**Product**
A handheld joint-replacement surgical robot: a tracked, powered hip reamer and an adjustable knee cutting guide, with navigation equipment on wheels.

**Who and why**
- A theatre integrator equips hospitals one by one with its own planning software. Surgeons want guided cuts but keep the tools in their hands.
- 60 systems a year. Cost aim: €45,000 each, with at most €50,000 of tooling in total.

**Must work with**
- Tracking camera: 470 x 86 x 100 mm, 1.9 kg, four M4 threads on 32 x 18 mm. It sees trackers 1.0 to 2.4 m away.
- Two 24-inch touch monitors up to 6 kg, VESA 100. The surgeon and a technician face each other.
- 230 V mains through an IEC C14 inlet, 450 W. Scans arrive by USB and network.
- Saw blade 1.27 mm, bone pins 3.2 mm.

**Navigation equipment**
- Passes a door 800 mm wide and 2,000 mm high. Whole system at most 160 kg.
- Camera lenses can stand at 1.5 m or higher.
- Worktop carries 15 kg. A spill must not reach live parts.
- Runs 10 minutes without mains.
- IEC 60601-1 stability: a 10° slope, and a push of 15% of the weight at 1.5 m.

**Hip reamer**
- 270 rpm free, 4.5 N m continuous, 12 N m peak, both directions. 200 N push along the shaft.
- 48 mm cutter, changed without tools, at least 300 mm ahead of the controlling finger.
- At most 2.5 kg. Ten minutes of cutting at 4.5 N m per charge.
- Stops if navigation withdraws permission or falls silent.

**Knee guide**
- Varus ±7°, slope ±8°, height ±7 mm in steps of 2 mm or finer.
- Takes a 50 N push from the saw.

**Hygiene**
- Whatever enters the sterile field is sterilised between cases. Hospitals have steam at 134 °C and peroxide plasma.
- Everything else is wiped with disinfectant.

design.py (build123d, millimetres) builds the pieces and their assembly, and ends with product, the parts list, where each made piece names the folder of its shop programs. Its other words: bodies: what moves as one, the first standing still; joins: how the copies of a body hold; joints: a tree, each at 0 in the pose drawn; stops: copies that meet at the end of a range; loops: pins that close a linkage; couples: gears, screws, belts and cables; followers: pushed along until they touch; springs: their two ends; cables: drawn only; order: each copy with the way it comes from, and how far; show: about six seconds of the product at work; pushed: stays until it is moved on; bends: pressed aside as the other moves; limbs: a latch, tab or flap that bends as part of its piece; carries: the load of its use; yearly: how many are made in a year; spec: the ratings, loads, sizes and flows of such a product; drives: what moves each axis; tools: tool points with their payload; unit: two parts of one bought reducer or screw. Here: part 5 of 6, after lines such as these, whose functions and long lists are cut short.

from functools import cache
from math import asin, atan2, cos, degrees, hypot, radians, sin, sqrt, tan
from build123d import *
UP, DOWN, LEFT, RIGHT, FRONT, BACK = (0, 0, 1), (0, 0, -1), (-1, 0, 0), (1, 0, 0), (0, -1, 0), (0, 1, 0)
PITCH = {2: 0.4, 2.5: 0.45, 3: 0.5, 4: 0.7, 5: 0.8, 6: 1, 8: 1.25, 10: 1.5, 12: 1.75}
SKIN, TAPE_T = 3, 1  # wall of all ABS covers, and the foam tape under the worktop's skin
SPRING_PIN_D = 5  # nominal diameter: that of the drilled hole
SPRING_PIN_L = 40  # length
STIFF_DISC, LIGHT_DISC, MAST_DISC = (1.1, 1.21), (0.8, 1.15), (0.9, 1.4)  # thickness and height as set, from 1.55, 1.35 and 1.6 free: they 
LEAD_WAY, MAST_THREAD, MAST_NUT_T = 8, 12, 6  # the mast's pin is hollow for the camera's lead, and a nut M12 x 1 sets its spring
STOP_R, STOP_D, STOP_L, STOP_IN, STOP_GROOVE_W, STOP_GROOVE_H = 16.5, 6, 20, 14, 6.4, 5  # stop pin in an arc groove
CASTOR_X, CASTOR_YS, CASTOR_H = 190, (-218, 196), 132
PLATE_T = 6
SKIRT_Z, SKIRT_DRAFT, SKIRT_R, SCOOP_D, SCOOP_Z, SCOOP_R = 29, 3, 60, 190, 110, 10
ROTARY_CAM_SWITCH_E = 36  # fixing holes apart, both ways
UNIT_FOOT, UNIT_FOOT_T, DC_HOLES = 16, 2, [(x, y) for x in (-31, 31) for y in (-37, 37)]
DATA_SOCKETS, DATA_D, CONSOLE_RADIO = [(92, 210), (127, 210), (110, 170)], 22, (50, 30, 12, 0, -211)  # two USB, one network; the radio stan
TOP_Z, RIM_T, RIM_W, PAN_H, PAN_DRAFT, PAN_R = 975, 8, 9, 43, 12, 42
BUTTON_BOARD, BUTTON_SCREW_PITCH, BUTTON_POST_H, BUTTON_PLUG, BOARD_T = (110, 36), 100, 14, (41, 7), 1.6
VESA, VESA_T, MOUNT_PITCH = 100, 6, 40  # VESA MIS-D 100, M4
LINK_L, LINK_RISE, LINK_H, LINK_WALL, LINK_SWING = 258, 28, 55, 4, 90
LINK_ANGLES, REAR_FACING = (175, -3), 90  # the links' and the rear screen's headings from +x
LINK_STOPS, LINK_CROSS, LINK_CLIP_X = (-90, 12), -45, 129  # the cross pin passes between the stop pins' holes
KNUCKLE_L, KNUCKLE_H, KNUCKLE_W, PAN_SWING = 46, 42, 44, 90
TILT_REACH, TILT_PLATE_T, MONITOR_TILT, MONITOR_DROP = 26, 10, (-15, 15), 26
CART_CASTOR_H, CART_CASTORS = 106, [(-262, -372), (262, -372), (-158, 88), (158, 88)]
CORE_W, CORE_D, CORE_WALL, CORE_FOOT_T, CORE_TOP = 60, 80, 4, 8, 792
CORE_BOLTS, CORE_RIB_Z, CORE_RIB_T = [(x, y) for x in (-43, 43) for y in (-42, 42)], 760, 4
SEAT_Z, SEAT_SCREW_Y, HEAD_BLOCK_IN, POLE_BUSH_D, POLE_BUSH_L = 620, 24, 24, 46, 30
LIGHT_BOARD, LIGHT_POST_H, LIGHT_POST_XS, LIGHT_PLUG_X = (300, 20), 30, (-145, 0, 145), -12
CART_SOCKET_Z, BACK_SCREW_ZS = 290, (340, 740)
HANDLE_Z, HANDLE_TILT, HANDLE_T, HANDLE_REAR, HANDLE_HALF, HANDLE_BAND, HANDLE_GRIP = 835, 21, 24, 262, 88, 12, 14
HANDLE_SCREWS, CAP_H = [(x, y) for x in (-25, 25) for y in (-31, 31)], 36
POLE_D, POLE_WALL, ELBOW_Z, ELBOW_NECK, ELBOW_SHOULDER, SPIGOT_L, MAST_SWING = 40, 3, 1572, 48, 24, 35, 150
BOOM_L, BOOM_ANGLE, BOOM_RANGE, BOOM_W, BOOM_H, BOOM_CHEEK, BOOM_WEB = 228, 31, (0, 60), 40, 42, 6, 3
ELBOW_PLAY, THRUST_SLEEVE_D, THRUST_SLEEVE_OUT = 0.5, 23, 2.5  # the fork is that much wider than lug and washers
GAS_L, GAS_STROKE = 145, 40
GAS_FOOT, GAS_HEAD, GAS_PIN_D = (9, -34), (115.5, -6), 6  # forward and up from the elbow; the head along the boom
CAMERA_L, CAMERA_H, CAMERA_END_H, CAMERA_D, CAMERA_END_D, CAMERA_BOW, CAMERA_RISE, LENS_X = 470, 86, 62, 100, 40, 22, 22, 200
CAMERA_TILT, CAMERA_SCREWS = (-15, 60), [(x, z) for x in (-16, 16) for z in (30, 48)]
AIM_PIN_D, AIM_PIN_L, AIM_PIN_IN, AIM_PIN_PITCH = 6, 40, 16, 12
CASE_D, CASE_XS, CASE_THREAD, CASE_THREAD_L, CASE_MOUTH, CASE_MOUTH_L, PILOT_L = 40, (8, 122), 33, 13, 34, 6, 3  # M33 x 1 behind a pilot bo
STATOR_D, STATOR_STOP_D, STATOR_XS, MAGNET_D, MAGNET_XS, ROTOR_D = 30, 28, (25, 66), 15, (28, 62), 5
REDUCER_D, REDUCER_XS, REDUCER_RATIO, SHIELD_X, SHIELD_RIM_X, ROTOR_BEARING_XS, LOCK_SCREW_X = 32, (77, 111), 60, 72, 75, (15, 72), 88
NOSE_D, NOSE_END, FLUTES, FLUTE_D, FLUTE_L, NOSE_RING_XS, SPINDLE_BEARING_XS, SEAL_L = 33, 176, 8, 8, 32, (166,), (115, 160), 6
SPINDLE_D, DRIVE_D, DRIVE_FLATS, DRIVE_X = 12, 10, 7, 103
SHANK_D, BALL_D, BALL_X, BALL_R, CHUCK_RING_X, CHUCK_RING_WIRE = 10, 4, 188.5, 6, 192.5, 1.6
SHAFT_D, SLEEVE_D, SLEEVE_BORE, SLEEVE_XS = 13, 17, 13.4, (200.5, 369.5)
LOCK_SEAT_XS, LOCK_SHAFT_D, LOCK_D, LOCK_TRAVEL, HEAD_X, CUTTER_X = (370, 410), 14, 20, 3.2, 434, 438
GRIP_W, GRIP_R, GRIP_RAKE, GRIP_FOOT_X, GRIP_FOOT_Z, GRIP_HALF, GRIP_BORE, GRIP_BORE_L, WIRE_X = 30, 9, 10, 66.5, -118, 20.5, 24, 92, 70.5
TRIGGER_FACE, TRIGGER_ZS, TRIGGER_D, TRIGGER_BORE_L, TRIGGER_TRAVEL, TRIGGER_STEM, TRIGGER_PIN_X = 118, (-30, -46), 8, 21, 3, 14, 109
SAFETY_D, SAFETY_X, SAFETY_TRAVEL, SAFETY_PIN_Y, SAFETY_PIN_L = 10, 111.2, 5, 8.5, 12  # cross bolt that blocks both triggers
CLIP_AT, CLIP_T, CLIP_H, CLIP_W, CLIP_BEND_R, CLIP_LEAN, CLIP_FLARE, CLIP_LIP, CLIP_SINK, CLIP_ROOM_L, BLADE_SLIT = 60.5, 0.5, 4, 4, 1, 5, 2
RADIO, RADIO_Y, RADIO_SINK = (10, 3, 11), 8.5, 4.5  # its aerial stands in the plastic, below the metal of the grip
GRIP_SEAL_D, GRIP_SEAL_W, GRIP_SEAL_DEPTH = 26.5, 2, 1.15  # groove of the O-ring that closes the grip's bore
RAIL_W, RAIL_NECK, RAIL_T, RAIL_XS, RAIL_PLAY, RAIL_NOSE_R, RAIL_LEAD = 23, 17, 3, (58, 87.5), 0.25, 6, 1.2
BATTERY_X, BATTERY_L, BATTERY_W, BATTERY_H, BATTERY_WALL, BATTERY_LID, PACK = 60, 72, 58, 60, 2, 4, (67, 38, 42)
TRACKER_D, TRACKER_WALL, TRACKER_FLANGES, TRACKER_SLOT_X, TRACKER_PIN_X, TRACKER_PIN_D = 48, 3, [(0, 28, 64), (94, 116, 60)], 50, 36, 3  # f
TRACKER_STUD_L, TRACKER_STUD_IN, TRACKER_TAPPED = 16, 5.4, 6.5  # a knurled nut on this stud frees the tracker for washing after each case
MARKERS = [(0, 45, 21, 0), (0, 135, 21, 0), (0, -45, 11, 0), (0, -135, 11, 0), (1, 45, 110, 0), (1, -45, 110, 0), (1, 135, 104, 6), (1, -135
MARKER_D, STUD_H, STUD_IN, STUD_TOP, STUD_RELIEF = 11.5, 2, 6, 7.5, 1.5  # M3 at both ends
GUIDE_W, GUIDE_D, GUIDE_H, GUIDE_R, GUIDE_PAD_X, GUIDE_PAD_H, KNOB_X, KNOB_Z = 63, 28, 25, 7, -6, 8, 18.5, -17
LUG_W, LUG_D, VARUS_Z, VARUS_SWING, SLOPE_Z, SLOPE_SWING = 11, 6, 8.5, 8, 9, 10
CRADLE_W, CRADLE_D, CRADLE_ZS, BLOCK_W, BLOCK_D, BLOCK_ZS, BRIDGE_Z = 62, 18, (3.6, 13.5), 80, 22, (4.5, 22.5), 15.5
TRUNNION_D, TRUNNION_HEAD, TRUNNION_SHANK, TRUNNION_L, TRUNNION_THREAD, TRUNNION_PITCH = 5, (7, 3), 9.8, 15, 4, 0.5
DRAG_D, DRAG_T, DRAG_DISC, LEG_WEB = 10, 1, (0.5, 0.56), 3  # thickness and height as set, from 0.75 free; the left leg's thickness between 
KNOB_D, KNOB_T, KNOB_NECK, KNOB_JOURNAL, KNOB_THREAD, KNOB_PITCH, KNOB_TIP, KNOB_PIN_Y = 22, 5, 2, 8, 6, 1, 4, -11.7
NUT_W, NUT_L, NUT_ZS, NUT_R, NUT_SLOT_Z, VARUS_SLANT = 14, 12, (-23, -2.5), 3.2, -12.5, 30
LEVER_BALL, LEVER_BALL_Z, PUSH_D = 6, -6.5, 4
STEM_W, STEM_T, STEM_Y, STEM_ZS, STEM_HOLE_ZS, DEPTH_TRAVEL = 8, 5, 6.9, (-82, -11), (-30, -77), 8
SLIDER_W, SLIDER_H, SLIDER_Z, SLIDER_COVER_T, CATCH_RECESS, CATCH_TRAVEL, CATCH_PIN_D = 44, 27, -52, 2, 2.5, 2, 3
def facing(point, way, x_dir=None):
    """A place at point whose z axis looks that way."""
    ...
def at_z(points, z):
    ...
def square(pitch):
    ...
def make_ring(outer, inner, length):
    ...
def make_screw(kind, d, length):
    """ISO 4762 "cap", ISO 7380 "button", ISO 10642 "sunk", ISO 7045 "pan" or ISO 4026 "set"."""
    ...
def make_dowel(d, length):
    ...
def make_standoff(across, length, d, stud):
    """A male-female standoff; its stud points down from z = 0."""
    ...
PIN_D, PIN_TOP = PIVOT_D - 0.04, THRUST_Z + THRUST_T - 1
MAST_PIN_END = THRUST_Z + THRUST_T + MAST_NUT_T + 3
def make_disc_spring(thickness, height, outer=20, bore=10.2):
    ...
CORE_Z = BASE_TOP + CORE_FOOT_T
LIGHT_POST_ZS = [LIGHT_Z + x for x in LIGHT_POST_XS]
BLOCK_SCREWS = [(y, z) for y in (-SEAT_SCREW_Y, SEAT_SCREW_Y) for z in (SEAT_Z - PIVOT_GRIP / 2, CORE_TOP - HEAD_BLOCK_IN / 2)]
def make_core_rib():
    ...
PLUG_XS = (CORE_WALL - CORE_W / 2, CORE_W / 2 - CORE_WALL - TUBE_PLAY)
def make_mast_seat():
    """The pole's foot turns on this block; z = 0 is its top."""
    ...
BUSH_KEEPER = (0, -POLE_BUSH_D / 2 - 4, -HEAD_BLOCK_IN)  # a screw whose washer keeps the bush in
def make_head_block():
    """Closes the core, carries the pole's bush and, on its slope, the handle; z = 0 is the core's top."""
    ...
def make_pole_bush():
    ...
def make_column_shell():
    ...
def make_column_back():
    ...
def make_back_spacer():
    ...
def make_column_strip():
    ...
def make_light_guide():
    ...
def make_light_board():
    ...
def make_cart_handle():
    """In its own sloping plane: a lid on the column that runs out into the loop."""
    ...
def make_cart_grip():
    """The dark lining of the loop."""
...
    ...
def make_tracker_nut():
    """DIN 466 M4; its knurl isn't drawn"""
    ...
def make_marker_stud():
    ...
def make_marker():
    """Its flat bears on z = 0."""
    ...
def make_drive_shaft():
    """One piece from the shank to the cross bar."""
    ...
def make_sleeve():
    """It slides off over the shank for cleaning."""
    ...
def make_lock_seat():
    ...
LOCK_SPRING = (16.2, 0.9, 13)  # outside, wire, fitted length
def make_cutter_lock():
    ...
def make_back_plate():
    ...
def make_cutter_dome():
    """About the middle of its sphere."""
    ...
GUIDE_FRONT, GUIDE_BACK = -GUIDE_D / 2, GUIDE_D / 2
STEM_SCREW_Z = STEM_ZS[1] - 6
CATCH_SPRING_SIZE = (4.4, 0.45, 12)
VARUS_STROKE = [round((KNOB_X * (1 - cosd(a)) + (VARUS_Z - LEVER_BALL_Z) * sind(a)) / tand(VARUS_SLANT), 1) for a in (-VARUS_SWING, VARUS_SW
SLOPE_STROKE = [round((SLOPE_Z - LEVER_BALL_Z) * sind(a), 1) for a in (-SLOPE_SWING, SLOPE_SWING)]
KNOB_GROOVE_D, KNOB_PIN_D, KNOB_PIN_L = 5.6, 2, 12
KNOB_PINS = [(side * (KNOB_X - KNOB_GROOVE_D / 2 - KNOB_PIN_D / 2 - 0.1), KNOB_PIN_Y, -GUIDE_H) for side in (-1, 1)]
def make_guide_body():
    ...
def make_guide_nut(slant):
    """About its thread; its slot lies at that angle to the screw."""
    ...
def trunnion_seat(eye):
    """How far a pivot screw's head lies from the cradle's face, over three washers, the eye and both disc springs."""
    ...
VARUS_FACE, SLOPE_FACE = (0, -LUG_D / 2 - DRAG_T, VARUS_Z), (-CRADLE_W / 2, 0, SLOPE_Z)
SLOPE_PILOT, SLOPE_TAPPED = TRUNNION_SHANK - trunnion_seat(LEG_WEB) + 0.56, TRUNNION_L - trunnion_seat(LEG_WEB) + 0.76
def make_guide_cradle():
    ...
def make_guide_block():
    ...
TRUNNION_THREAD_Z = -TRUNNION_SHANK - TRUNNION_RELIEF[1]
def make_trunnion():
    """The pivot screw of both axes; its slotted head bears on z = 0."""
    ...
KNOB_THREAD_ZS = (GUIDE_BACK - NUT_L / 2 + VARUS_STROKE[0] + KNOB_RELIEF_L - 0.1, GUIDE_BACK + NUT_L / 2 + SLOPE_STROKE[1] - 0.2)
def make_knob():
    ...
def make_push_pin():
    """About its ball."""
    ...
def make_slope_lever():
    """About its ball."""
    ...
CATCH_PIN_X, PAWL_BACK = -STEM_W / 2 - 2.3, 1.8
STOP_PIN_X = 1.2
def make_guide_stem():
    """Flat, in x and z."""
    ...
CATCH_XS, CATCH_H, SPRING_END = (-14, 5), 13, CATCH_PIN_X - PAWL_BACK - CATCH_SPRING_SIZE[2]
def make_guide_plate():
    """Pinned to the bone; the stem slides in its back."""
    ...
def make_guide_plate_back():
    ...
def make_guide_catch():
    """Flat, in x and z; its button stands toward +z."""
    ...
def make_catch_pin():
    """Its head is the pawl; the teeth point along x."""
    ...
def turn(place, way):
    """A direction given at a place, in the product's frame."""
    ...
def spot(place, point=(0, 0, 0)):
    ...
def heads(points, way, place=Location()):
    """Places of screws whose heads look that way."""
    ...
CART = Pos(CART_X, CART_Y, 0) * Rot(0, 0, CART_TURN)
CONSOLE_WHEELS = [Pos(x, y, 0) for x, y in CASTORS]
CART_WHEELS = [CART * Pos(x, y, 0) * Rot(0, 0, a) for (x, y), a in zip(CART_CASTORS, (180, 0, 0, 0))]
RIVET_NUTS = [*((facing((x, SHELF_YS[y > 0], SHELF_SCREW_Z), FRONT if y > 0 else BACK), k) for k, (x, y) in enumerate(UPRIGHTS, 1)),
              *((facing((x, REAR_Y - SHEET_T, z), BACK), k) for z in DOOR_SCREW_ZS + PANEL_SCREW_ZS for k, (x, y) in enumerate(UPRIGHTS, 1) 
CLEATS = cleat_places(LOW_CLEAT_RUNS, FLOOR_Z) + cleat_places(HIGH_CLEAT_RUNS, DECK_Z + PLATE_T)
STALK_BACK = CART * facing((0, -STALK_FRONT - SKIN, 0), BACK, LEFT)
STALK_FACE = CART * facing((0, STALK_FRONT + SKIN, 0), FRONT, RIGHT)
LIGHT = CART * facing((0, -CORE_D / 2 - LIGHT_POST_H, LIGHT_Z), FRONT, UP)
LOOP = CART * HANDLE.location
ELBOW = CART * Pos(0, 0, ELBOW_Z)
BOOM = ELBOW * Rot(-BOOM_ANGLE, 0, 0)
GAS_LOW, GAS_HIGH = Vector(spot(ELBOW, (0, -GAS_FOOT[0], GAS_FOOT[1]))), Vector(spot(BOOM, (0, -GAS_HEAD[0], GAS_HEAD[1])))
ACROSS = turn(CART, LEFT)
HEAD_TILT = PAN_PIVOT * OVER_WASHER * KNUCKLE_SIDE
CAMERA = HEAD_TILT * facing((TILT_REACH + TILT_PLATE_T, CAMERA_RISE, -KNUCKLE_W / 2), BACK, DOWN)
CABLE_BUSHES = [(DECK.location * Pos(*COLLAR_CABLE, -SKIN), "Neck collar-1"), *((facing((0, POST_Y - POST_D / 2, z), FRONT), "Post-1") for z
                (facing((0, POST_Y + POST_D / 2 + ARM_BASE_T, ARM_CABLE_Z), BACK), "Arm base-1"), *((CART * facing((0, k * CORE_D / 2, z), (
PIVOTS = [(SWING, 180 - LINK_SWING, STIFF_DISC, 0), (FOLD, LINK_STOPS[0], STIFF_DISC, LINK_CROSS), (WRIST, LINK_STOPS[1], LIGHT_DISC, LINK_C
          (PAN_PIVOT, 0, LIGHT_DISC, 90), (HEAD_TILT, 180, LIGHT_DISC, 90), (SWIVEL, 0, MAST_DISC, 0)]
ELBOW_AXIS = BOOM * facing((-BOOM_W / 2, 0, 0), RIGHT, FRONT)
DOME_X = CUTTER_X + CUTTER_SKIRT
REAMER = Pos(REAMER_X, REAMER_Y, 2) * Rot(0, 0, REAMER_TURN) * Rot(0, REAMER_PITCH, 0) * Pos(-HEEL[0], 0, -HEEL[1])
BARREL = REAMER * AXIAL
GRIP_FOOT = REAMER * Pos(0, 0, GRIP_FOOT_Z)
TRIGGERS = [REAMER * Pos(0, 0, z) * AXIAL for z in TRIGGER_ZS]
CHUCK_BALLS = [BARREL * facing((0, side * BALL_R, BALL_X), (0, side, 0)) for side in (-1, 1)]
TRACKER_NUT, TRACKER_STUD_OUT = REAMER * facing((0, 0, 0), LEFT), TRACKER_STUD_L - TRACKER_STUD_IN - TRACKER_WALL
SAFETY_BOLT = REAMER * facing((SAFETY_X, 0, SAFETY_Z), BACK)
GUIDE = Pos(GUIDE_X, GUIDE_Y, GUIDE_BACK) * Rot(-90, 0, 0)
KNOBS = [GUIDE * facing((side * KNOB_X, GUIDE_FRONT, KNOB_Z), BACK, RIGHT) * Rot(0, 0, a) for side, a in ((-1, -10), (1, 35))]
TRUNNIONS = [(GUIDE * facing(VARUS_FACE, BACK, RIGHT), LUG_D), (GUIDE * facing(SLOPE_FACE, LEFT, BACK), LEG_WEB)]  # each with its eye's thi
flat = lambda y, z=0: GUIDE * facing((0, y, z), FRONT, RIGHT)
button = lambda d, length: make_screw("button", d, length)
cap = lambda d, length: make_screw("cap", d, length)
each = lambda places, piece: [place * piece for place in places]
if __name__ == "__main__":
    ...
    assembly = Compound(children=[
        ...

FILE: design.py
        CART * Pos(0, 0, CORE_RIB_Z) * make_core_rib(),  # Core rib-1
        *each(heads(at_z(CORE_BOLTS, CORE_Z), UP, CART), cap(8, 20)),  # Core bolt
        CART * Pos(0, 0, SEAT_Z) * make_mast_seat(),  # Mast seat-1
        CART * Pos(0, 0, CORE_TOP) * make_head_block(),  # Head block-1
        CART * Pos(0, 0, CORE_TOP - HEAD_BLOCK_IN) * make_pole_bush(),  # Pole bush-1
        CART * Pos(0, 0, CORE_TOP) * facing(BUSH_KEEPER, DOWN) * make_ring(12, 4.3, 1),  # Bush washer-1
        CART * Pos(0, 0, CORE_TOP - 1) * facing(BUSH_KEEPER, DOWN) * button(4, 8),  # Bush screw-1
        *each(heads([(-CORE_W / 2, y, z) for y, z in BLOCK_SCREWS], LEFT, CART), button(5, 12)),  # Core screw
        *each(heads([(PLUG_XS[1] + 8, y, z) for y, z in BLOCK_SCREWS], RIGHT, CART), make_screw("set", 5, 8)),  # Core set screw, thread lock
        *each(heads([(0, -CORE_D / 2, z) for z in LIGHT_POST_ZS], FRONT, CART), make_standoff(5.5, LIGHT_POST_H, 3, 6)),  # Light standoff
        LIGHT * make_light_board(),  # Light board-1
        *each([LIGHT * Pos(x, 0, BOARD_T) for x in LIGHT_POST_XS], make_screw("pan", 3, 5)),  # Light board screw
        CART * make_column_shell(),  # Column shell-1
        STALK_FACE * make_column_strip(),  # Column strip-1
        STALK_FACE * make_light_guide(),  # Light guide-1
        STALK_BACK * make_column_back(),  # Column back-1
        *each(heads([(0, z, 0) for z in BACK_SCREW_ZS], DOWN, STALK_BACK), make_back_spacer()),  # Back spacer
        *each([STALK_BACK * Pos(0, z, SKIN) for z in BACK_SCREW_ZS], cap(4, 45)),  # Back screw
        LOOP * make_cart_handle(),  # Cart handle-1
        LOOP * make_cart_grip(),  # Cart grip-1
        *each(heads(at_z(HANDLE_SCREWS, HANDLE_T - 6), UP, LOOP), cap(5, 30)),  # Cart handle screw
        LOOP * Pos(0, 0, HANDLE_T) * make_column_cap(),  # Column cap-1
        CART * Pos(0, 0, POLE_Z - POLE_FOOT_T) * make_pole_foot(),  # Pole foot-1
        CART * Pos(0, 0, POLE_Z) * make_pole(),  # Pole-1
        CART * facing((-POLE_D / 2, 0, POLE_Z + POLE_PIN_ZS[0]), RIGHT) * make_dowel(POLE_PIN_D, FOOT_PIN_L),  # Pole foot pin-1
        CART * facing((-POLE_D / 2, 0, POLE_Z + POLE_PIN_ZS[1]), RIGHT) * make_dowel(POLE_PIN_D, POLE_D),  # Pole pin-1
        ELBOW * make_elbow(),  # Elbow-1
        BOOM * make_boom(),  # Boom-1
        BOOM * Pos(0, 0, -BOOM_H / 2 - 2) * make_boom_cover(),  # Boom cover-1
        ELBOW_AXIS * make_elbow_axle(),  # Elbow axle-1
        ELBOW_AXIS * Pos(0, 0, BOOM_W - BOOM_CHEEK - ELBOW_PLAY) * make_thrust_sleeve(),  # Thrust sleeve-1
        BOOM * facing(ELBOW_STOP_AT, LEFT) * make_dowel(STOP_D, BOOM_W),  # Elbow stop pin-1
        facing(GAS_HIGH, ACROSS, GAS_LOW - GAS_HIGH) * make_gas_tube(),  # Gas spring tube-1
        facing(GAS_LOW, ACROSS, GAS_HIGH - GAS_LOW) * make_gas_rod(),  # Gas spring rod-1
        *each([facing(p, ACROSS) * Pos(0, 0, -BOOM_W / 2) for p in (GAS_LOW, GAS_HIGH)], make_dowel(GAS_PIN_D, BOOM_W)),  # Gas spring pin
        *each([facing(GAS_HIGH, ACROSS) * Rot(a, 0, 0) * Pos(0, 0, BOOM_GAP / 2 - 10.8) for a in (0, 180)], make_gas_spacer()),  # Gas spring spacer
        HEAD_TILT * make_camera_bracket(),  # Camera bracket-1
        CAMERA * make_camera_case(),  # Camera case-1
        CAMERA * camera_pane(0),  # Camera left pane-1
        CAMERA * camera_pane(1),  # Camera middle pane-1
        CAMERA * camera_pane(2),  # Camera right pane-1
        *each([CAMERA * Pos(0, 0, -2) * Rot(0, a, 0) * Pos(0, 0, 2) for a in (0, 180)], make_camera_lens()),  # Camera lens
        *each(heads([(TILT_REACH, y, x - KNUCKLE_W / 2) for x, y in CAMERA_SCREWS], LEFT, HEAD_TILT), cap(4, 16)),  # Camera screw
        *each([p * Pos(0, 0, -AIM_PIN_IN) for p in heads(AIM_PINS, FRONT, HEAD_TILT)], make_dowel(AIM_PIN_D, AIM_PIN_L)),  # Aiming grip pin
        HEAD_TILT * facing(AIM_AT, BACK, RIGHT) * make_aiming_grip(),  # Aiming grip-1
        REAMER * make_housing(),  # Housing-1
        BARREL * Pos(0, 0, STATOR_XS[0]) * make_ring(STATOR_D - 0.06, MAGNET_D + 1, STATOR_XS[1] - STATOR_XS[0]),  # Motor stator-1
        BARREL * Pos(0, 0, MAGNET_XS[0]) * make_ring(MAGNET_D, ROTOR_D + 0.04, MAGNET_XS[1] - MAGNET_XS[0]),  # Motor rotor-1
        BARREL * make_rotor_shaft(),  # Rotor shaft-1
        *each([BARREL * Pos(0, 0, x) for x in ROTOR_BEARING_XS], make_ring(5.6, 4, 4)),  # Rotor bearing inner
        *each([BARREL * Pos(0, 0, x) for x in ROTOR_BEARING_XS], make_ring(9, 6, 4)),  # Rotor bearing outer
        BARREL * make_bearing_shield(),  # Bearing shield-1

        BARREL * make_rear_cap(),  # Rear cap-1
        *each([BARREL * Pos(0, 0, sum(groove) / 2) for groove in (CAP_GROOVE, NOSE_GROOVE)], make_oring((SEAL_GROOVE_D + CASE_MOUTH) / 2)),  # O-ring
        BARREL * make_reducer_case(),  # Reducer case-1
        BARREL * make_reducer_sun(),  # Reducer sun-1
        BARREL * make_reducer_carrier(),  # Reducer carrier-1
        *each([REAMER * facing((LOCK_SCREW_X, side * (REDUCER_D / 2 + 3.5), 0), (0, side, 0)) for side in (-1, 1)], make_screw("set", 4, 5)),  # Reducer lock screw, thread lock
        BARREL * make_nose(),  # Nose-1
        REAMER * make_side_handle(),  # Side handle-1
        REAMER * make_side_handle_cap(),  # Side handle cap-1
        *each(heads(SIDE_SCREWS, UP, REAMER), cap(5, 16)),  # Side handle screw
        *each([BARREL * Pos(0, 0, x) for x in SPINDLE_BEARING_XS], make_ring(14.9, SPINDLE_D, 5)),  # Spindle bearing inner
        *each([BARREL * Pos(0, 0, x) for x in SPINDLE_BEARING_XS], make_ring(21, 15.4, 5)),  # Spindle bearing outer
        BARREL * Pos(0, 0, SPINDLE_BEARING_XS[0] + 5) * make_bearing_spacer(),  # Bearing spacer-1
        BARREL * Pos(0, 0, SEAL_X) * make_shaft_seal(),  # Shaft seal-1
        BARREL * make_spindle(),  # Spindle-1
        BARREL * Pos(0, 0, CLIP_X + 0.05) * make_circlip(),  # Spindle circlip-1
        BARREL * Pos(0, 0, CHUCK_FLANGE_X) * make_spring(CHUCK_SPRING),  # Chuck spring-1
        *each(CHUCK_BALLS, make_ball(BALL_D - 0.03)),  # Chuck ball
        BARREL * make_chuck_collar(),  # Chuck collar-1
        BARREL * Pos(0, 0, CHUCK_RING_X) * make_chuck_ring(),  # Chuck ring-1
        SAFETY_BOLT * make_safety_bolt(),  # Safety bolt-1
        SAFETY_BOLT * Pos(0, 0, sum(SAFETY_GROOVES[0][1:]) / 2) * make_oring((SAFETY_GROOVES[0][0] + SAFETY_D) / 2),  # Safety O-ring-1
        REAMER * facing(SAFETY_PIN, LEFT) * make_dowel(TRIGGER_PIN_D, SAFETY_PIN_L),  # Safety pin-1
        *each([t * Pos(0, 0, TRIGGER_FACE - TRIGGER_BORE_L) for t in TRIGGERS], make_spring(TRIGGER_SPRING)),  # Trigger spring
        *each(TRIGGERS, make_trigger()),  # Trigger
        *each([t * Pos(0, 0, TRIGGER_IN + MAGNET_IN - TRIGGER_MAGNET) for t in TRIGGERS], make_dowel(TRIGGER_MAGNET, TRIGGER_MAGNET)),  # Trigger magnet
        *each(heads([(TRIGGER_PIN_X, -TRIGGER_PIN_L / 2, z) for z in TRIGGER_PIN_ZS], BACK, REAMER), make_dowel(TRIGGER_PIN_D, TRIGGER_PIN_L)),  # Trigger pin
        GRIP_FOOT * make_receptacle(),  # Battery receptacle-1
        GRIP_FOOT * Pos(GRIP_FOOT_X, 0, -GRIP_SEAL_DEPTH / 2) * make_oring(GRIP_SEAL_D),  # Grip seal-1
        *each([GRIP_FOOT * Pos(x, y, BLADE_Z) for x, y in CONTACTS], make_contact_blade()),  # Contact blade
        GRIP_FOOT * Pos(GRIP_FOOT_X, RADIO_Y, -RADIO_SINK) * make_radio(),  # Radio receiver-1
        REAMER * DRIVER.location * make_driver_board(),  # Motor driver board-1
        REAMER * DRIVER.location * make_thermal_pad(),  # Thermal pad-1
        *each(heads(at_z(DRIVER_SCREWS, BOARD_T), UP, REAMER * DRIVER.location), make_screw("pan", 2.2, 6.5)),  # Driver board screw
        *each(heads([(x, 0, RAIL_TOP + RAIL_PLAY) for x in RECEPTACLE_SCREW_XS], DOWN, GRIP_FOOT), make_screw("sunk", 3, 12)),  # Receptacle screw, thread lock
        GRIP_FOOT * make_battery_case(),  # Battery case-1
        *each([GRIP_FOOT * Pos(CLIP_AT, y, CLIP_Z) for _, y in CONTACTS], make_contact_clip()),  # Contact clip
        GRIP_FOOT * Pos(BATTERY_X, 0, BATTERY_FOOT + BATTERY_WALL) * make_cell_pack(),  # Cell pack-1
        GRIP_FOOT * Pos(0, 0, BATTERY_FOOT) * make_battery_lid(),  # Battery lid-1
        REAMER * facing((TRACKER_PIN_X, 0, 3 - CASE_D / 2), DOWN) * make_dowel(TRACKER_PIN_D, 6),  # Tracker pin-1
        BARREL * make_tracker_body(),  # Tracker body-1
        TRACKER_NUT * Pos(0, 0, TRACKER_STUD_OUT) * make_screw("set", 4, TRACKER_STUD_L),  # Tracker stud, thread lock-1
        TRACKER_NUT * make_tracker_nut(),  # Tracker nut-1
        *each([BARREL * p for p in STUD_PLACES], make_marker_stud()),  # Marker stud
        *each([BARREL * p * Pos(0, 0, STUD_H) for p in STUD_PLACES], make_marker()),  # Marker sphere
        BARREL * make_drive_shaft(),  # Drive shaft-1
        BARREL * Pos(0, 0, SLEEVE_XS[0]) * make_sleeve(),  # Sleeve-1
        BARREL * make_lock_seat(),  # Lock seat-1
        BARREL * Pos(0, 0, LOCK_SEAT_XS[1]) * make_spring(LOCK_SPRING),  # Lock spring-1
        BARREL * make_cutter_lock(),  # Cutter lock-1
        BARREL * Pos(0, 0, CUTTER_X) * make_back_plate(),  # Cutter back plate-1
        BARREL * Pos(0, 0, DOME_X) * make_cutter_dome(),  # Cutter dome-1
        GUIDE * make_guide_body(),  # Guide body-1
        GUIDE * make_guide_cradle(),  # Guide cradle-1
        GUIDE * make_guide_block(),  # Guide block-1
        *each([place * Pos(0, 0, z) for place, eye in TRUNNIONS for z in (0, DRAG_T + eye)], drag := make_ring(DRAG_D, TRUNNION_D + 0.3, DRAG_T)),  # Drag washer
        *each([place * Pos(0, 0, 2 * DRAG_T + eye) for place, eye in TRUNNIONS], drag),  # Guide washer
        *each([place * Pos(0, 0, 3 * DRAG_T + eye + z) for place, eye in TRUNNIONS for z in (0, DRAG_DISC[0])], make_disc_spring(*DRAG_DISC, DRAG_D, TRUNNION_D + 0.2)),  # Guide disc spring
        *each([place * Pos(0, 0, trunnion_seat(eye)) for place, eye in TRUNNIONS], make_trunnion()),  # Trunnion screw, thread lock
        GUIDE * facing((BLOCK_W / 2 + 1, 0, SLOPE_Z), LEFT) * make_dowel(TRUNNION_D, 14),  # Slope pin-1
        GUIDE * Pos(KNOB_X, 0, LEVER_BALL_Z) * make_slope_lever(),  # Slope lever-1
        GUIDE * Pos(-KNOB_X, 0, LEVER_BALL_Z) * make_push_pin(),  # Push pin-1
        GUIDE * Pos(-KNOB_X, 0, KNOB_Z) * make_guide_nut(VARUS_SLANT),  # Varus nut-1
        GUIDE * Pos(KNOB_X, 0, KNOB_Z) * make_guide_nut(90),  # Slope nut-1
        KNOBS[0] * (knob := make_knob()),  # Varus knob-1
        KNOBS[1] * knob,  # Slope knob-1
        *each(heads(KNOB_PINS, UP, GUIDE), make_dowel(KNOB_PIN_D, KNOB_PIN_L)),  # Knob pin
        flat(STEM_Y + STEM_T) * make_guide_stem(),  # Guide stem-1
        GUIDE * facing((0, STEM_Y + STEM_T, STEM_SCREW_Z), BACK) * button(3, 10),  # Stem screw, thread lock-1
        GUIDE * make_guide_plate(),  # Guide plate-1
        flat(GUIDE_BACK) * make_guide_plate_back(),  # Guide plate back-1
        GUIDE * facing((STOP_PIN_X, CATCH_RECESS + 0.1, SLIDER_Z), BACK) * make_dowel(3, 8),  # Depth stop pin-1
        flat(CATCH_RECESS - 0.05, SLIDER_Z) * make_guide_catch(),  # Guide catch-1
        GUIDE * facing((CATCH_PIN_X, 0, SLIDER_Z), BACK, RIGHT) * make_catch_pin(),  # Catch pin-1
        GUIDE * facing((SPRING_END, STEM_Y + STEM_T / 2, SLIDER_Z), RIGHT) * make_spring(CATCH_SPRING_SIZE),  # Catch spring-1
    ])


# ---------------------------------------------------------------- product
def made(material, finish, folder=None, **more):
    return {"folder": folder, "material": material, "finish": finish, **more}


def bought(name, finish=None, grams=None, material=None, **more):
    return {key: value for key, value in {"bought": name, "finish": finish, "grams": grams, "material": material, **more}.items() if value is not None}


def thread(d, start, end, male=False, pitch=None):
    return {"male": male, "d": d, "pitch": pitch or PITCH[d], "from": list(start), "to": list(end)}


def standoff(d, length, stud, grams):
    return bought(f"male-female hexagon standoff M{d} x {length} + {stud}, steel", "zinc steel", grams, "steel",
                  threads=[thread(d, (0, 0, 0), (0, 0, -stud), True), thread(d, (0, 0, length), (0, 0, length - min(2.5 * d, length - 0.5)))])


STEEL, ALU, STAINLESS, HARD_STAINLESS, ABS = "mild steel S235", "aluminium 6061-T6", "stainless steel 303", "stainless steel 420", "ABS V0"
WHITE, DARK, FRAME, BRIGHT, SATIN = "#f2f2f2 paint", "#4b4d52 paint", "#8a8d92 paint", "stainless steel", "aluminium"
CONSOLE_CASTOR, CART_CASTOR = "medical twin-wheel castor 100, M12 stem, brake, 100 kg", "medical twin-wheel castor 100, low, M12 stem, brake, 80 kg"
MONITOR, TRACKING_CAMERA = "24-inch medical touch monitor, USB-C 20 V 35 W, VESA 100", "stereo infrared tracking camera, calibrated, power over Ethernet 48 V 25 W"
MOTOR, REDUCER = "frameless brushless motor 30 x 41, 14.4 V 225 W, 16200 rpm, 0.1 N m, 0.28 N m peak, Hall sensors", "three-stage planetary reducer 32 mm, 60:1, 12 N m"
GAS_SPRING, LINK_SOCKET = f"gas spring with eyes 6/15, stroke {GAS_STROKE}, length {GAS_L}, 200 N", "keyed M16 push-pull connector pair, panel socket and angled plug with strain relief, 10 poles, 48 V 2 A"
SYSTEM_SWITCH = "rotary cam switch 16 A, 2 positions 0-1, 3-pole, plate 48 x 48"

pieces = {
    "Base plate": made(STEEL, FRAME), "Upright": made(STEEL, FRAME), "Deck": made(STEEL, FRAME), "Neck column": made(STEEL, FRAME), "Neck collar": made(STEEL, FRAME), "Neck flange": made(STEEL, FRAME),
    "Shelf": made("steel DC01", FRAME), "Rear door": made("steel DC01", WHITE), "Connector panel": made("stainless steel 304", BRIGHT), "Cable hook": made("stainless steel 304", BRIGHT), "Toe button": made(ALU, SATIN),
    "Skirt": made(ABS, DARK), "Cabinet shell": made(ABS, WHITE), "Port cover": made("acrylic", "#3c3d40 plastic"), "Trim": made("acrylic", "#27479a plastic"),
    "Cleat": made(ABS, "white plastic"), "Shoulder": made(ABS, DARK), "Neck gasket": made("rubber EPDM", "black rubber"), "Neck cover": made(ABS, "#404246 paint"), "Worktop tape": made("foam", "grey foam"),
    "Worktop plate": made("aluminium 5052-H32", WHITE), "Worktop pan": made(ABS, DARK), "Fascia": made("PA12", WHITE), "Worktop skin": made(ABS, "#5a5c62 paint"), "Pedestal": made(ABS, DARK),
    "Hatch lip": made(ABS, "black plastic"), "Post seal": made("rubber EPDM", "#3c3d40 rubber"), "Keypad film": made("PET", "clear", flexible=True),
    "Keypad": made("PA12", "#5a5c62 paint"), "Button board": made("FR4", "green plastic"), "Handle spacer": made(ALU, SATIN), "Handle bar": made("aluminium 6063-T6", "#d8d8da paint"), "Handle grip": made("PA12", "#3c3d40 plastic"),
    "Post foot": made("aluminium 5052-H32", "#d8d8da paint"), "Post": made("aluminium 6063-T6", "#d8d8da paint"), "VESA plate": made(STEEL, WHITE), "Monitor spacer": made(ALU, WHITE),
    "Arm base": made(ALU, WHITE), "Arm link": made(ALU, WHITE), "Knuckle": made(ALU, WHITE), "Monitor bracket": made(ALU, WHITE),
    "Pivot pin": made("alloy steel 42CrMo4", "blackened steel"), "Elbow axle": made(HARD_STAINLESS, BRIGHT), "Thrust sleeve": made(STAINLESS, BRIGHT), "Keyed washer": made("stainless steel 304", BRIGHT),
    "Mast pin": made("alloy steel 42CrMo4", "blackened steel", threads=[thread(MAST_THREAD, (0, 0, PIN_TOP + 1.5), (0, 0, MAST_PIN_END), True, 1)]),
    "Friction washer": made("phenolic laminate", "#6b4a2b plastic"), "Thrust pad": made("phenolic laminate", "#6b4a2b plastic"),
    "Cart base": made("aluminium A356", DARK), "Ballast": made(STEEL, "zinc steel"), "Core foot": made(STEEL, FRAME), "Core": made(STEEL, FRAME), "Core rib": made(STEEL, FRAME),
    "Mast seat": made(ALU, SATIN), "Head block": made(ALU, SATIN), "Pole bush": made("acetal (POM)", "white plastic"), "Light board": made("FR4", "green plastic"),
    "Column shell": made(ABS, WHITE), "Column strip": made("acrylic", "#111113 plastic"), "Light guide": made("acrylic", "#2f9c8c plastic"), "Column back": made("aluminium 5052-H32", WHITE), "Back spacer": made(ALU, SATIN),
    "Cart handle": made(ALU, WHITE), "Cart grip": made("PA12", "#3c3d40 plastic"), "Column cap": made("PA12", DARK),
    "Pole foot": made(ALU, SATIN), "Pole": made(ALU, SATIN), "Elbow": made(ALU, "#e4e4e6 paint"), "Boom": made(ALU, WHITE), "Boom cover": made(ABS, "#3c3d40 plastic"),
    "Gas spring spacer": made("acetal (POM)", "black plastic"), "Camera bracket": made(ALU, WHITE), "Aiming grip": made("PA12", DARK),
    "Housing": made(ALU, "#66665e anodised", threads=[thread(CASE_THREAD, (x + k * CASE_MOUTH_L, 0, 0), (x + k * CASE_THREAD_L, 0, 0), pitch=1) for x, k in zip(CASE_XS, (1, -1))]),
    "Rotor shaft": made(STAINLESS, BRIGHT), "Bearing shield": made(ALU, SATIN),
    "Rear cap": made(ALU, "#66665e anodised", threads=[thread(CASE_THREAD, (0, 0, CAP_GROOVE[1]), (0, 0, CAP_END), True, 1)]),
    "Nose": made(ALU, "#77776c anodised", threads=[thread(CASE_THREAD, (0, 0, NOSE_X), (0, 0, NOSE_GROOVE[0]), True, 1)]),
    "Side handle": made(ALU, "#77776c anodised"), "Side handle cap": made(ALU, "#77776c anodised"),
    "Bearing spacer": made(ALU, SATIN), "Spindle": made(HARD_STAINLESS, BRIGHT), "Chuck collar": made(HARD_STAINLESS, BRIGHT), "Chuck spring": made("stainless steel 304", BRIGHT),
    "Trigger": made(STAINLESS, "blackened steel"), "Trigger spring": made("stainless steel 304", BRIGHT), "Safety bolt": made(STAINLESS, "blackened steel"),
    "Battery receptacle": made("PPSU", "#18181a plastic"), "Motor driver board": made("FR4", "green plastic"), "Battery case": made("PA12", "#18181a paint"), "Battery lid": made("PA12", "#18181a paint"),
    "Contact blade": made("brass C360", "gold"), "Contact clip": made("phosphor bronze", "gold", flexible=True), "Tracker body": made(ALU, "#141418 anodised"),
    "Marker stud": made(STAINLESS, BRIGHT, threads=[thread(3, (0, 0, -STUD_IN), (0, 0, -STUD_RELIEF), True), thread(3, (0, 0, STUD_H + STUD_RELIEF), (0, 0, STUD_TOP), True)]),
    "Drive shaft": made(HARD_STAINLESS, BRIGHT), "Sleeve": made("PPSU", "black plastic"), "Lock seat": made(STAINLESS, BRIGHT), "Lock spring": made("stainless steel 304", BRIGHT), "Cutter lock": made(HARD_STAINLESS, BRIGHT),
    "Cutter back plate": made(HARD_STAINLESS, BRIGHT), "Cutter dome": made(HARD_STAINLESS, BRIGHT),
    "Guide body": made(STAINLESS, BRIGHT), "Guide block": made(HARD_STAINLESS, BRIGHT),
    "Guide cradle": made(STAINLESS, BRIGHT, threads=[thread(TRUNNION_THREAD, VARUS_FACE, (0, -CRADLE_D / 2, VARUS_Z), pitch=TRUNNION_PITCH),
                                                     thread(TRUNNION_THREAD, *[(SLOPE_FACE[0] + depth, 0, SLOPE_Z) for depth in (SLOPE_PILOT, SLOPE_TAPPED)], pitch=TRUNNION_PITCH)]),
    "Trunnion screw, thread lock": made(HARD_STAINLESS, BRIGHT, "trunnion_screw", threads=[thread(TRUNNION_THREAD, (0, 0, TRUNNION_THREAD_Z), (0, 0, -TRUNNION_L), True, TRUNNION_PITCH)]),
    **{f"{axis} knob": made(STAINLESS, BRIGHT, "guide_knob", threads=[thread(KNOB_THREAD, (0, 0, KNOB_THREAD_ZS[0]), (0, 0, KNOB_THREAD_ZS[1]), True, KNOB_PITCH)]) for axis in ("Varus", "Slope")},
    **{f"{axis} nut": made("stainless steel 316", BRIGHT, threads=[thread(KNOB_THREAD, (0, -NUT_L / 2, 0), (0, NUT_L / 2, 0), pitch=KNOB_PITCH)]) for axis in ("Varus", "Slope")},
    "Push pin": made(HARD_STAINLESS, BRIGHT), "Slope lever": made(HARD_STAINLESS, BRIGHT),
    "Guide stem": made(HARD_STAINLESS, BRIGHT), "Guide plate": made("stainless steel 304", BRIGHT), "Guide plate back": made("stainless steel 304", BRIGHT), "Guide catch": made(STAINLESS, BRIGHT),
    "Catch pin": made(HARD_STAINLESS, BRIGHT), "Catch spring": made("stainless steel 304", BRIGHT),
}
for name, piece in pieces.items():
    piece["folder"] = piece["folder"] or name.lower().replace(" ", "_").replace("-", "_")

pieces |= {
    "Console castor stem": bought(CONSOLE_CASTOR, "zinc steel", 60, "steel", threads=[thread(12, (0, 0, CASTOR_H), (0, 0, CASTOR_H + 25), True)]),
    "Console castor hood": bought(CONSOLE_CASTOR, "#e6e6e6 plastic", 300, "PA6"), "Console castor pedal": bought(CONSOLE_CASTOR, "#4b4d52 plastic", 10, "PA6"),
    "Console castor wheels": bought(CONSOLE_CASTOR, "#55575b plastic", 330, "PA6"), "Console castor cap": bought(CONSOLE_CASTOR, "#e6e6e6 plastic", 15, "PA6"),
    "Cart castor stem": bought(CART_CASTOR, "zinc steel", 55, "steel", threads=[thread(12, (0, 0, CART_CASTOR_H), (0, 0, CART_CASTOR_H + 15), True)]),  # with a locking patch
    "Cart castor hood": bought(CART_CASTOR, "#f0f0f0 plastic", 280, "PA6"), "Cart castor wheels": bought(CART_CASTOR, "#4b4d52 plastic", 330, "PA6"),
    "Isolation transformer": bought("medical isolation transformer 230 V 800 VA, enclosed, with thermal cut-out", "grey paint", 9500, "steel"),
    "Backup supply": bought("uninterruptible power supply 230 V 800 VA, with battery 24 V 9 Ah, isolated remote on-off input and USB port", "black paint", 12000, "steel"),
    "Computer": bought("industrial computer 230 V 300 W, with graphics card, solid-state drive and power-over-Ethernet port", "#2c2e33 paint", 8000, "steel"),
    "DC supply": bought("enclosed medical power supply 12 V 50 W, 4.2 A, in the usual 99 x 82 x 30 case", SATIN, 230, "aluminium", threads=[thread(3, (x, y, 0), (x, y, 2)) for x, y in DC_HOLES]),
    "Rivet nut": bought("blind rivet nut M5, flat head, sheet 0.5-3, steel", "zinc steel", 2, "steel", threads=[thread(5, (0, 0, -6.5), (0, 0, -12))]),
    "Mains inlet": bought("IEC appliance inlet C14 with two-pole switch, fuses and filter, 250 V 10 A, screwed", "black plastic", 60, "PA6"),
    "Earth toothed washer": bought("toothed lock washer DIN 6798 A 6.4", "zinc steel", 0.3, "spring steel"),
    "Fan": bought("axial fan 120 x 120 x 25, 12 V 3.6 W, 135 m3/h", "black plastic", 170, "PBT"),
    "Filter frame": bought("frame of a snap-on filter for a 120 mm fan", "black plastic", 14, "PA6"), "Filter cover": bought("cover of a snap-on filter for a 120 mm fan", "black plastic", 16, "PA6"),
    "Filter mat": bought("washable open-cell filter mat 120 x 120 x 5, 30 ppi", "black foam", 2, "foam"),
    "System switch body": bought(SYSTEM_SWITCH, "black plastic", 62, "PA6", threads=[thread(4, (x, y, -2), (x, y, -14)) for x, y in square(ROTARY_CAM_SWITCH_E)]),
    "System switch plate": bought(SYSTEM_SWITCH, "grey plastic", 9, "ABS"), "System switch knob": bought(SYSTEM_SWITCH, "black plastic", 8, "PA6"),
    "Link socket": bought(LINK_SOCKET, "chrome", 18, "brass", threads=[thread(16, (0, 0, 0), (0, 0, -14), True, 1)]),
    "Link socket nut": bought("panel nut M16 x 1", "chrome", 3, "brass", threads=[thread(16, (0, 0, 0), (0, 0, 3), pitch=1)]),
    "Link plug": bought(LINK_SOCKET, "chrome", 30, "brass"),
    **{name: bought(f"panel feed-through M22 x 1, {kind}", "black plastic", 14, "PA6", threads=[thread(DATA_D, (0, 0, 0), (0, 0, -12), True, 1)])
       for name, kind in (("USB socket", "USB-A, 5 V 0.9 A"), ("Network socket", "RJ45, with a 4 kV medical isolator"))},
    "Data socket nut": bought("panel nut M22 x 1", "black plastic", 2, "PA6", threads=[thread(DATA_D, (0, 0, 0), (0, 0, 4), pitch=1)]),
    "Console radio": bought("2.4 GHz radio transceiver, USB, 5 V 50 mA, self-adhesive case", "black plastic", 15, "ABS"),
    "Power button": bought("push switch 12 x 12 with round red cap, 24 V 50 mA", "red plastic", 2, "PC"), "Function button": bought("push switch 12 x 12 with round grey cap, 24 V 50 mA", "#6a6c72 plastic", 2, "PC"),
    "Cable bush": bought("nylon cable bush for a 19 mm hole", "black plastic", 0.6, "PA6"), "Shelf bush": bought("nylon cable bush for a 50 mm hole", "black plastic", 2, "PA6"),
    "Post plug": bought("ribbed tube plug 70 x 40", "light grey plastic", 15, "LDPE"),
    "Monitor case": bought(MONITOR, "#ececee plastic", 4400, "ABS", threads=[thread(4, (x, y, 0), (x, y, -10)) for x, y in square(VESA)]), "Monitor screen": bought(MONITOR, "#0a080a plastic", 900, "glass"),
    "Camera case": bought(TRACKING_CAMERA, "#f2f2f2 plastic", 1800, "PC-ABS", threads=[thread(4, (x, 0, z - CAMERA_RISE), (x, -10, z - CAMERA_RISE)) for x, z in CAMERA_SCREWS]),
    **{f"Camera {where} pane": bought(TRACKING_CAMERA, "#141416 plastic", 25, "PC") for where in ("left", "middle", "right")}, "Camera lens": bought(TRACKING_CAMERA, "#33363d plastic", 2, "glass"),
    "Gas spring tube": bought(GAS_SPRING, "black paint", 45, "steel"), "Gas spring rod": bought(GAS_SPRING, "blackened steel", 23, "steel"),
    "Pivot bush": bought("wrapped composite bush 16 x 18 x 20", "tin-plated steel", 8, "mild steel strip with sintered bronze and PTFE lining"),
    "Light disc spring": bought("disc spring DIN 2093 B, 20 x 10.2 x 0.8, drawn compressed to 420 N", "blackened steel", 1.5, "spring steel", flexible=True),
    "Mast disc spring": bought("disc spring DIN 2093 B, 25 x 12.2 x 0.9, drawn compressed to 410 N", "blackened steel", 2.6, "spring steel"),
    "Stiff disc spring": bought("disc spring DIN 2093 A, 20 x 10.2 x 1.1, drawn compressed to 1520 N", "blackened steel", 2, "spring steel"),
    "Guide disc spring": bought("disc spring DIN 2093 A, 10 x 5.2 x 0.5, stainless, drawn compressed to 300 N", BRIGHT, 0.2, "stainless spring steel 301", flexible=True),
    "Drag washer": bought("PEEK washer M5, 5.3 x 10 x 1, for steam", "#b9a98c plastic", 0.1, "PEEK"),
    "Bush washer": bought("large or penny washer ISO7093 M4, 12 x 1, zinc steel", "zinc steel", 0.8, "steel"),
    "Cable clip": bought("self-adhesive cable clip for a 5 mm cable, nylon", "white plastic", 1, "PA6"),
    **{name: bought(f"hardened dowel pin {d} m6 x {length}, {steel}, ISO 8734", BRIGHT, round(0.0062 * d * d * length, 1), f"hardened {steel}") for name, d, length, steel in (
        ("Stop pin", STOP_D, STOP_L, "steel"), ("Elbow stop pin", STOP_D, BOOM_W, "steel"), ("Aiming grip pin", AIM_PIN_D, AIM_PIN_L, "steel"))},
    "Cross pin": bought(f"slotted spring pin ISO 8752 {SPRING_PIN_D} x {SPRING_PIN_L}, heavy duty, 17.54 kN", "blackened steel", 3.7, "spring steel"),
    **{name: bought(f"coiled spring pin {d} x {length}, 2.15 when free, stainless steel, ISO 8750", BRIGHT, grams, "stainless spring steel 301") for name, d, length, grams in (
        ("Knob pin", KNOB_PIN_D, KNOB_PIN_L, 0.2), ("Safety pin", TRIGGER_PIN_D, SAFETY_PIN_L, 0.2), ("Trigger pin", TRIGGER_PIN_D, TRIGGER_PIN_L, 0.5))},
    "Motor stator": bought(MOTOR, "copper", 140, "electrical steel"), "Motor rotor": bought(MOTOR, "nickel", 40, "steel"),
    "Reducer case": bought(REDUCER, BRIGHT, 130, "stainless steel"), "Reducer sun": bought(REDUCER, BRIGHT, 8, "stainless steel"), "Reducer carrier": bought(REDUCER, BRIGHT, 18, "stainless steel"),
    **{f"{where} bearing {ring}": bought(f"stainless ball bearing {size}", BRIGHT, grams, "stainless steel")
       for where, size, grams in (("Rotor", "684-2RS, 4 x 9 x 4", 0.5), ("Spindle", "6801-2RS, 12 x 21 x 5", 3)) for ring in ("inner", "outer")},
    "O-ring": bought("O-ring 31 x 1.5, EPDM, for steam", "black rubber", 0.2, "rubber EPDM"), "Grip seal": bought("O-ring 25 x 1.5, EPDM, for steam", "black rubber", 0.2, "rubber EPDM"),
    "Shaft seal": bought("spring-loaded PTFE shaft seal 16 x 24 x 6, stainless case", "black plastic", 3, "PTFE"),
    "Spindle circlip": bought("external circlip DIN 471 12 x 1, stainless", BRIGHT, 0.5, "stainless spring steel 301", flexible=True),
    "Chuck ring": bought("round wire snap ring DIN 7993 A16, on a shaft 16, wire 1.6, stainless", BRIGHT, 0.7, "stainless spring steel 301", flexible=True),
    "Chuck ball": bought("hardened stainless bearing ball 5/32 inch, 3.97", BRIGHT, 0.25, "hardened stainless steel"),
    "Safety O-ring": bought("O-ring 7 x 1.5, EPDM, for steam", "black rubber", 0.1, "rubber EPDM"),
    "Marker sphere": bought("single-use retro-reflective marker sphere 11.5, threaded M3, sterile", "#c8c8c8 plastic", 0.7, "PC", threads=[thread(3, (0, 0, 0), (0, 0, 6))]),
    "Radio receiver": bought("potted 2.4 GHz radio receiver, 3.3 V 15 mA, with watchdog output and a lead with a JST SH plug", "black plastic", 1, "epoxy"),
    "Thermal pad": bought("soft silicone thermal pad, 6 W/m K", "grey rubber", 20, "silicone"),
    "Trigger magnet": bought("samarium-cobalt disc magnet 6 x 6, to 300 C", "nickel", 1.4, "samarium-cobalt"),
    # The sealed battery is sterilised cold, in peroxide plasma; it is charged through its two contacts, and its own board reads the thermistor.
    "Cell pack": bought("lithium-ion battery pack, 4 high-drain 18650 cells, 14.4 V 2.6 Ah 35 A, with protection board, balancer, thermistor and fuse", "green plastic", 210, "steel"),
    "Skirt standoff": standoff(5, CASTOR_H - SKIRT_Z - SKIN, PLATE_T, 40), "Pan standoff": standoff(5, PAN_H - SKIN, 7, 16), "Light standoff": standoff(3, LIGHT_POST_H, 6, 6),
    "Earth stud": bought("ISO7380 M6x16", "zinc steel"),

    **{name: bought(size) for size, names in {
        "ISO7380 M4x8": ["Bush screw"], "ISO7380 M4x12": ["VESA screw", "Hook screw"], "ISO10642 M4x40": ["Fan screw"], "ISO7380 M5x8": ["Power unit screw", "Computer screw"], "ISO7380 M5x10": ["Toe screw"], "ISO7380 M5x12": ["Skirt screw", "Pan screw", "Core screw"],
        "ISO7380 M5x16": ["Collar screw", "Shelf screw", "Door screw"], "ISO7380 M5x25": ["Cleat screw"], "ISO7380 M10x16": ["Pivot screw, thread lock"],
        "ISO4762 M4x16": ["Camera screw"], "ISO4762 M4x45": ["Back screw"], "ISO4762 M5x12": ["Monitor bracket screw"], "ISO4762 M5x30": ["Cart handle screw"], "ISO4762 M5x55": ["Monitor bolt"], "ISO4762 M6x16": ["Arm base screw"],
        "ISO4762 M8x20": ["Core bolt"], "ISO4762 M8x25": ["Neck bolt"], "ISO4762 M8x30": ["Handle bolt"], "ISO4762 M8x40": ["Ballast bolt"],
        "ISO7045 M4x12": ["Switch screw"], "ISO7045 M3x4": ["DC supply screw"], "ISO7045 M3x5": ["Light board screw"], "TAPPING 2.9x9.5": ["Button board screw"], "ISO10642 M3x8": ["Inlet screw"],
        "ISO4032 M3": ["Inlet nut"], "ISO4032 M6": ["Earth nut"], "ISO10511 M4": ["Fan nut", "Hook nut"], "ISO7040 M12": ["Castor nut"], "CLINCH M5": ["Computer nut"], "ISO7089 M3": ["DC supply washer"], "ISO7089 M6": ["Gasket washer"],
        "ISO4035 M12x1": ["Mast nut, thread lock"], "ISO4026 M5x8": ["Core set screw, thread lock"], "ISO2338 5x12": ["Pole foot pin"], "ISO2338 5x40": ["Pole pin"], "ISO2338 6x40": ["Gas spring pin"]}.items() for name in names},
    # What goes into the steriliser is stainless; the reducer's lock screws are sealed by their thread lock.
    **{name: bought(size, BRIGHT, material="stainless steel") for name, size in {
        "Side handle screw": "ISO4762 M5x16", "Stem screw, thread lock": "ISO7380 M3x10", "Tracker stud, thread lock": "ISO4026 M4x16", "Tracker nut": "DIN466 M4", "Receptacle screw, thread lock": "ISO10642 M3x12", "Driver board screw": "TAPPING 2.2x6.5",
        "Reducer lock screw, thread lock": "ISO4026 M4x5", "Tracker pin": "ISO2338 3x6",
        "Depth stop pin": "ISO2338 3x8", "Slope pin": "ISO2338 5x14", "Guide washer": "ISO7089 M5"}.items()},
}


def copies(name, last, first=1):
    return [f"{name}-{k}" for k in range(first, last + 1)]


def one(*names):
    return [f"{name}-1" for name in names]


def seat_side(k):
    """What stays with the pin of friction pivot k, in the order in which it goes on."""
    disc, pads = PIVOTS[k - 1][2], [f"{name}-{k}" for name in ("Stop pin", "Friction washer", "Thrust pad", "Keyed washer")]
    if disc == MAST_DISC:
        return ["Mast pin-1", *pads, *one("Mast disc spring", "Mast nut, thread lock")]
    spring = f"{'Stiff' if disc == STIFF_DISC else 'Light'} disc spring-{sum(p[2] == disc for p in PIVOTS[:k])}"
    return [f"Pivot pin-{k}", f"Cross pin-{k}", *pads, spring, f"Pivot screw, thread lock-{k}"]


def castor(kind, k):
    """The copies of a castor: what is fixed, what swivels and what rolls."""
    name = lambda part, n=k: f"{kind} castor {part}-{n}"
    more = kind == "Console"
    return [name("stem")], [name("hood"), *[name("pedal")] * more], [name("wheels"), *[name("cap", 2 * k - 1), name("cap", 2 * k)] * more]


ALL_CASTORS = [(kind, k + 1, place) for kind, places in (("Console", CONSOLE_WHEELS), ("Cart", CART_WHEELS)) for k, place in enumerate(places)]
CAMERA_UNIT = one("Camera case", "Camera left pane", "Camera middle pane", "Camera right pane") + copies("Camera lens", 2)
REDUCER_UNIT = one("Reducer case", "Reducer sun", "Reducer carrier")
PIVOT_SEATS = ["Arm base-1", "Arm link-1", "Arm link-2", "Knuckle-1", "Boom-1", "Knuckle-2", "Pole foot-1"]
PIVOT_EYES = ["Arm link-1", "Arm link-2", "Knuckle-1", "Monitor bracket-1", "Knuckle-2", "Camera bracket-1", "Mast seat-1"]
STUDS = len(MARKERS)

bodies = {
    "console": one("Base plate"), "system switch": one("System switch knob"),
    "inner link": ["Arm link-1", "Pivot bush-1", "Cable clip-1", *seat_side(2)],
    "outer link": ["Arm link-2", "Pivot bush-2", "Cable clip-2", *seat_side(3)],
    "wrist": ["Knuckle-1", "Pivot bush-3", *seat_side(4)],
    "rear monitor": ["Monitor bracket-1", "Pivot bush-4", *copies("Monitor bracket screw", 2), "VESA plate-2", *copies("VESA screw", 8, 5), "Monitor case-2", "Monitor screen-2"],
    "camera cart": [*one("Cart base", "Ballast", "Core foot", "Core", "Core rib", "Mast seat", "Head block", "Pole bush", "Bush washer", "Bush screw", "Light board", "Column shell", "Column strip", "Light guide", "Column back", "Cart handle", "Cart grip", "Column cap"),
                    *copies("Ballast bolt", 4), *copies("Cart castor stem", 4), *copies("Core bolt", 4), *copies("Core screw", 4), *copies("Core set screw, thread lock", 4), *copies("Light standoff", 3), *copies("Light board screw", 3), *copies("Back spacer", 2),
                    *copies("Back screw", 2), *copies("Cart handle screw", 4), "Link socket-2", "Link socket nut-2", "Link plug-2", "Pivot bush-7", *copies("Cable bush", 6, 5)],
    "mast": [*one("Pole foot", "Pole", "Elbow", "Gas spring pin", "Pole foot pin", "Pole pin"), *seat_side(7), "Pivot bush-8"],
    "boom": [*one("Boom", "Boom cover", "Elbow axle", "Thrust sleeve", "Elbow stop pin"), *copies("Friction washer", 9, 8), "Stiff disc spring-4", "Pivot screw, thread lock-7",
             "Gas spring pin-2", *copies("Gas spring spacer", 2), *seat_side(5)],
    "gas tube": one("Gas spring tube"), "gas rod": one("Gas spring rod"),
    "head": ["Knuckle-2", "Pivot bush-5", *seat_side(6)],
    "camera": [*one("Camera bracket", "Aiming grip"), *copies("Aiming grip pin", 2), "Pivot bush-6", *CAMERA_UNIT, *copies("Camera screw", 4)],
    "reamer": [*one("Housing", "Motor stator", "Bearing shield", "Rear cap", "Reducer case", "Nose", "Bearing spacer", "Shaft seal", "Battery receptacle", "Grip seal", "Motor driver board", "Thermal pad",
                    "Radio receiver", "Safety pin", "Tracker pin", "Tracker stud, thread lock", "Side handle", "Side handle cap"),
               *(c for name in ("Rotor bearing outer", "O-ring", "Reducer lock screw, thread lock", "Spindle bearing outer", "Trigger spring", "Trigger pin", "Contact blade", "Driver board screw", "Receptacle screw, thread lock", "Side handle screw") for c in copies(name, 2))],
    "tracker": ["Tracker body-1", *copies("Marker stud", STUDS), *copies("Marker sphere", STUDS)], "tracker nut": one("Tracker nut"),
    "rotor": [*one("Rotor shaft", "Motor rotor", "Reducer sun"), *copies("Rotor bearing inner", 2)],
    "spindle": [*one("Spindle", "Reducer carrier", "Spindle circlip", "Chuck spring", "Chuck ring"), *copies("Spindle bearing inner", 2)],
    "chuck collar": one("Chuck collar"), "chuck ball 1": ["Chuck ball-1"], "chuck ball 2": ["Chuck ball-2"],
    "shaft": one("Drive shaft", "Lock seat", "Lock spring"), "sleeve": one("Sleeve"), "cutter lock": one("Cutter lock"), "cutter": one("Cutter dome", "Cutter back plate"),
    "safety": one("Safety bolt", "Safety O-ring"),
    "forward trigger": ["Trigger-1", "Trigger magnet-1"], "reverse trigger": ["Trigger-2", "Trigger magnet-2"],
    "battery": [*one("Battery case", "Cell pack", "Battery lid"), *copies("Contact clip", 2)],
    "guide": [*one("Guide body", "Guide stem", "Stem screw, thread lock"), *copies("Knob pin", 2)],
    "cradle": [*one("Guide cradle", "Push pin"), *copies("Drag washer", 4), *copies("Guide washer", 2), *copies("Guide disc spring", 4), *copies("Trunnion screw, thread lock", 2)],
    "cutting block": one("Guide block", "Slope pin", "Slope lever"),
    "varus knob": one("Varus knob"), "slope knob": one("Slope knob"), "varus nut": one("Varus nut"), "slope nut": one("Slope nut"),
    "bone plate": one("Guide plate", "Guide plate back", "Depth stop pin", "Catch spring"),
    "catch": one("Guide catch", "Catch pin"),
    **{f"{kind.lower()} {what} {k}": castor(kind, k)[n] for kind, k, _ in ALL_CASTORS for n, what in ((1, "castor"), (2, "wheels"))},
}

joins = [[a, b, how] for how, pairs in {
    "weld": [*((u, plate) for u in copies("Upright", 4) for plate in one("Base plate", "Deck")), *(("Neck column-1", other) for other in one("Deck", "Neck collar", "Neck flange")),
             one("Post", "Post foot"), one("Core", "Core foot"), one("Core", "Core rib"), one("Guide plate", "Guide plate back")],
    "braze": [one("Cutter dome", "Cutter back plate")],
    "snap": zip(copies("Filter cover", 2), copies("Filter frame", 2)),
    # Keypad, film, column strip and column cap peel off their tape for service; the pedestal's bond fills its seam; the thermal pad only clings
    "glue": [*((c, "Cabinet shell-1") for c in copies("Cleat", len(CLEATS)) + one("Port cover", "Trim")), one("Fascia", "Worktop pan"), one("Console radio", "Deck"), one("Worktop tape", "Worktop plate"), one("Worktop skin", "Worktop tape"), one("Keypad", "Worktop tape"), one("Pedestal", "Worktop skin"),
             one("Keypad film", "Keypad"), one("Keypad film", "Worktop skin"), one("Post seal", "Pedestal"), one("Hatch lip", "Worktop pan"),
             *((g, "Handle bar-1") for g in copies("Handle grip", 2)), one("Column strip", "Column shell"), one("Light guide", "Column strip"), one("Cart grip", "Cart handle"), one("Column cap", "Cart handle"),
             *zip(copies("Pivot pin", 6) + one("Mast pin"), PIVOT_SEATS), *zip(copies("Cable clip", 2), copies("Arm link", 2)), *(("Aiming grip-1", pin) for pin in copies("Aiming grip pin", 2)),
             *zip(copies("Stop pin", 7), PIVOT_SEATS), one("Elbow stop pin", "Boom"),
             one("Pole foot", "Pole"), one("Elbow", "Pole"), one("Boom cover", "Boom"), one("Radio receiver", "Battery receptacle"), *((c, "Battery case-1") for c in copies("Contact clip", 2)),
             one("Thermal pad", "Motor driver board"), one("Motor stator", "Housing"), one("Bearing shield", "Housing"), one("Cell pack", "Battery lid"), one("Bearing spacer", "Nose"), one("Motor rotor", "Rotor shaft"), *zip(copies("Trigger magnet", 2), copies("Trigger", 2)), one("Battery lid", "Battery case")],
    "crimp": [(f"Rivet nut-{n}", f"Upright-{k}") for n, (_, k) in enumerate(RIVET_NUTS, 1)],  # set with a rivet-nut tool
    "solder": [(b, "Button board-1") for b in ("Power button-1", *copies("Function button", 2))],
    # The side handle's halves are clamped by their screws, the cable bushes snap in, the blades' shanks are sealed with epoxy, and the dowel pins, m6 in H7, are drawn at their nominal size
    "press": [one("Post plug", "Post"), *((c, "Shelf-1") for c in ("Shelf bush-1", *copies("Computer nut", 4))),
              *((f"Cable bush-{k + 1}", wall) for k, (_, wall) in enumerate(CABLE_BUSHES)), *zip(copies("Pivot bush", 8), [*PIVOT_EYES, "Elbow-1"]), one("Pole bush", "Head block"), one("Pole foot pin", "Pole foot"), one("Pole pin", "Elbow"),
              *zip(copies("Cross pin", 6), PIVOT_SEATS), *zip(copies("Cross pin", 6), copies("Pivot pin", 6)),
              one("Gas spring pin", "Elbow"), ("Gas spring pin-2", "Boom-1"), *((b, "Rotor shaft-1") for b in copies("Rotor bearing inner", 2)), one("Shaft seal", "Nose"), one("Side handle", "Nose"), one("Side handle cap", "Nose"),
              *((p, "Housing-1") for p in copies("Trigger pin", 2) + one("Safety pin", "Tracker pin")), *((p, "Camera bracket-1") for p in copies("Aiming grip pin", 2)),
              *((c, "Battery receptacle-1") for c in copies("Contact blade", 2)), one("Lock seat", "Drive shaft"), one("Push pin", "Guide cradle"), one("Slope lever", "Guide block"), *((p, "Guide body-1") for p in copies("Knob pin", 2)),
              one("Slope pin", "Guide block"), one("Depth stop pin", "Guide plate"), one("Catch pin", "Guide catch")],
}.items() for a, b in pairs]


def joint(name, kind, on, moves, place, axis=UP, span=None, **more):
    return {"name": name, "type": kind, "on": on, "moves": moves, "at": spot(place), "axis": turn(place, axis), **({"range": list(span)} if span else {}), **more}


def pivot(k, name, on, moves, span, **more):
    return joint(name, "hinge", on, moves, PIVOTS[k - 1][0], UP, span, holds_by=[f"Friction washer-{k}", PIVOT_EYES[k - 1]], **more)


def about(middle, half):
    return middle - half, middle + half


SWING_RANGE = about(180 - LINK_SWING - LINK_ANGLES[0], LINK_SWING)
FOLD_RANGE = about(LINK_STOPS[0] - LINK_ANGLES[1] + LINK_ANGLES[0], LINK_SWING)
WRIST_RANGE = about(LINK_STOPS[1] - REAR_FACING + LINK_ANGLES[1], PAN_SWING)
ELBOW_RANGE = [a - BOOM_ANGLE for a in BOOM_RANGE]
NUT_STROKES = {"varus": VARUS_STROKE, "slope": SLOPE_STROKE}
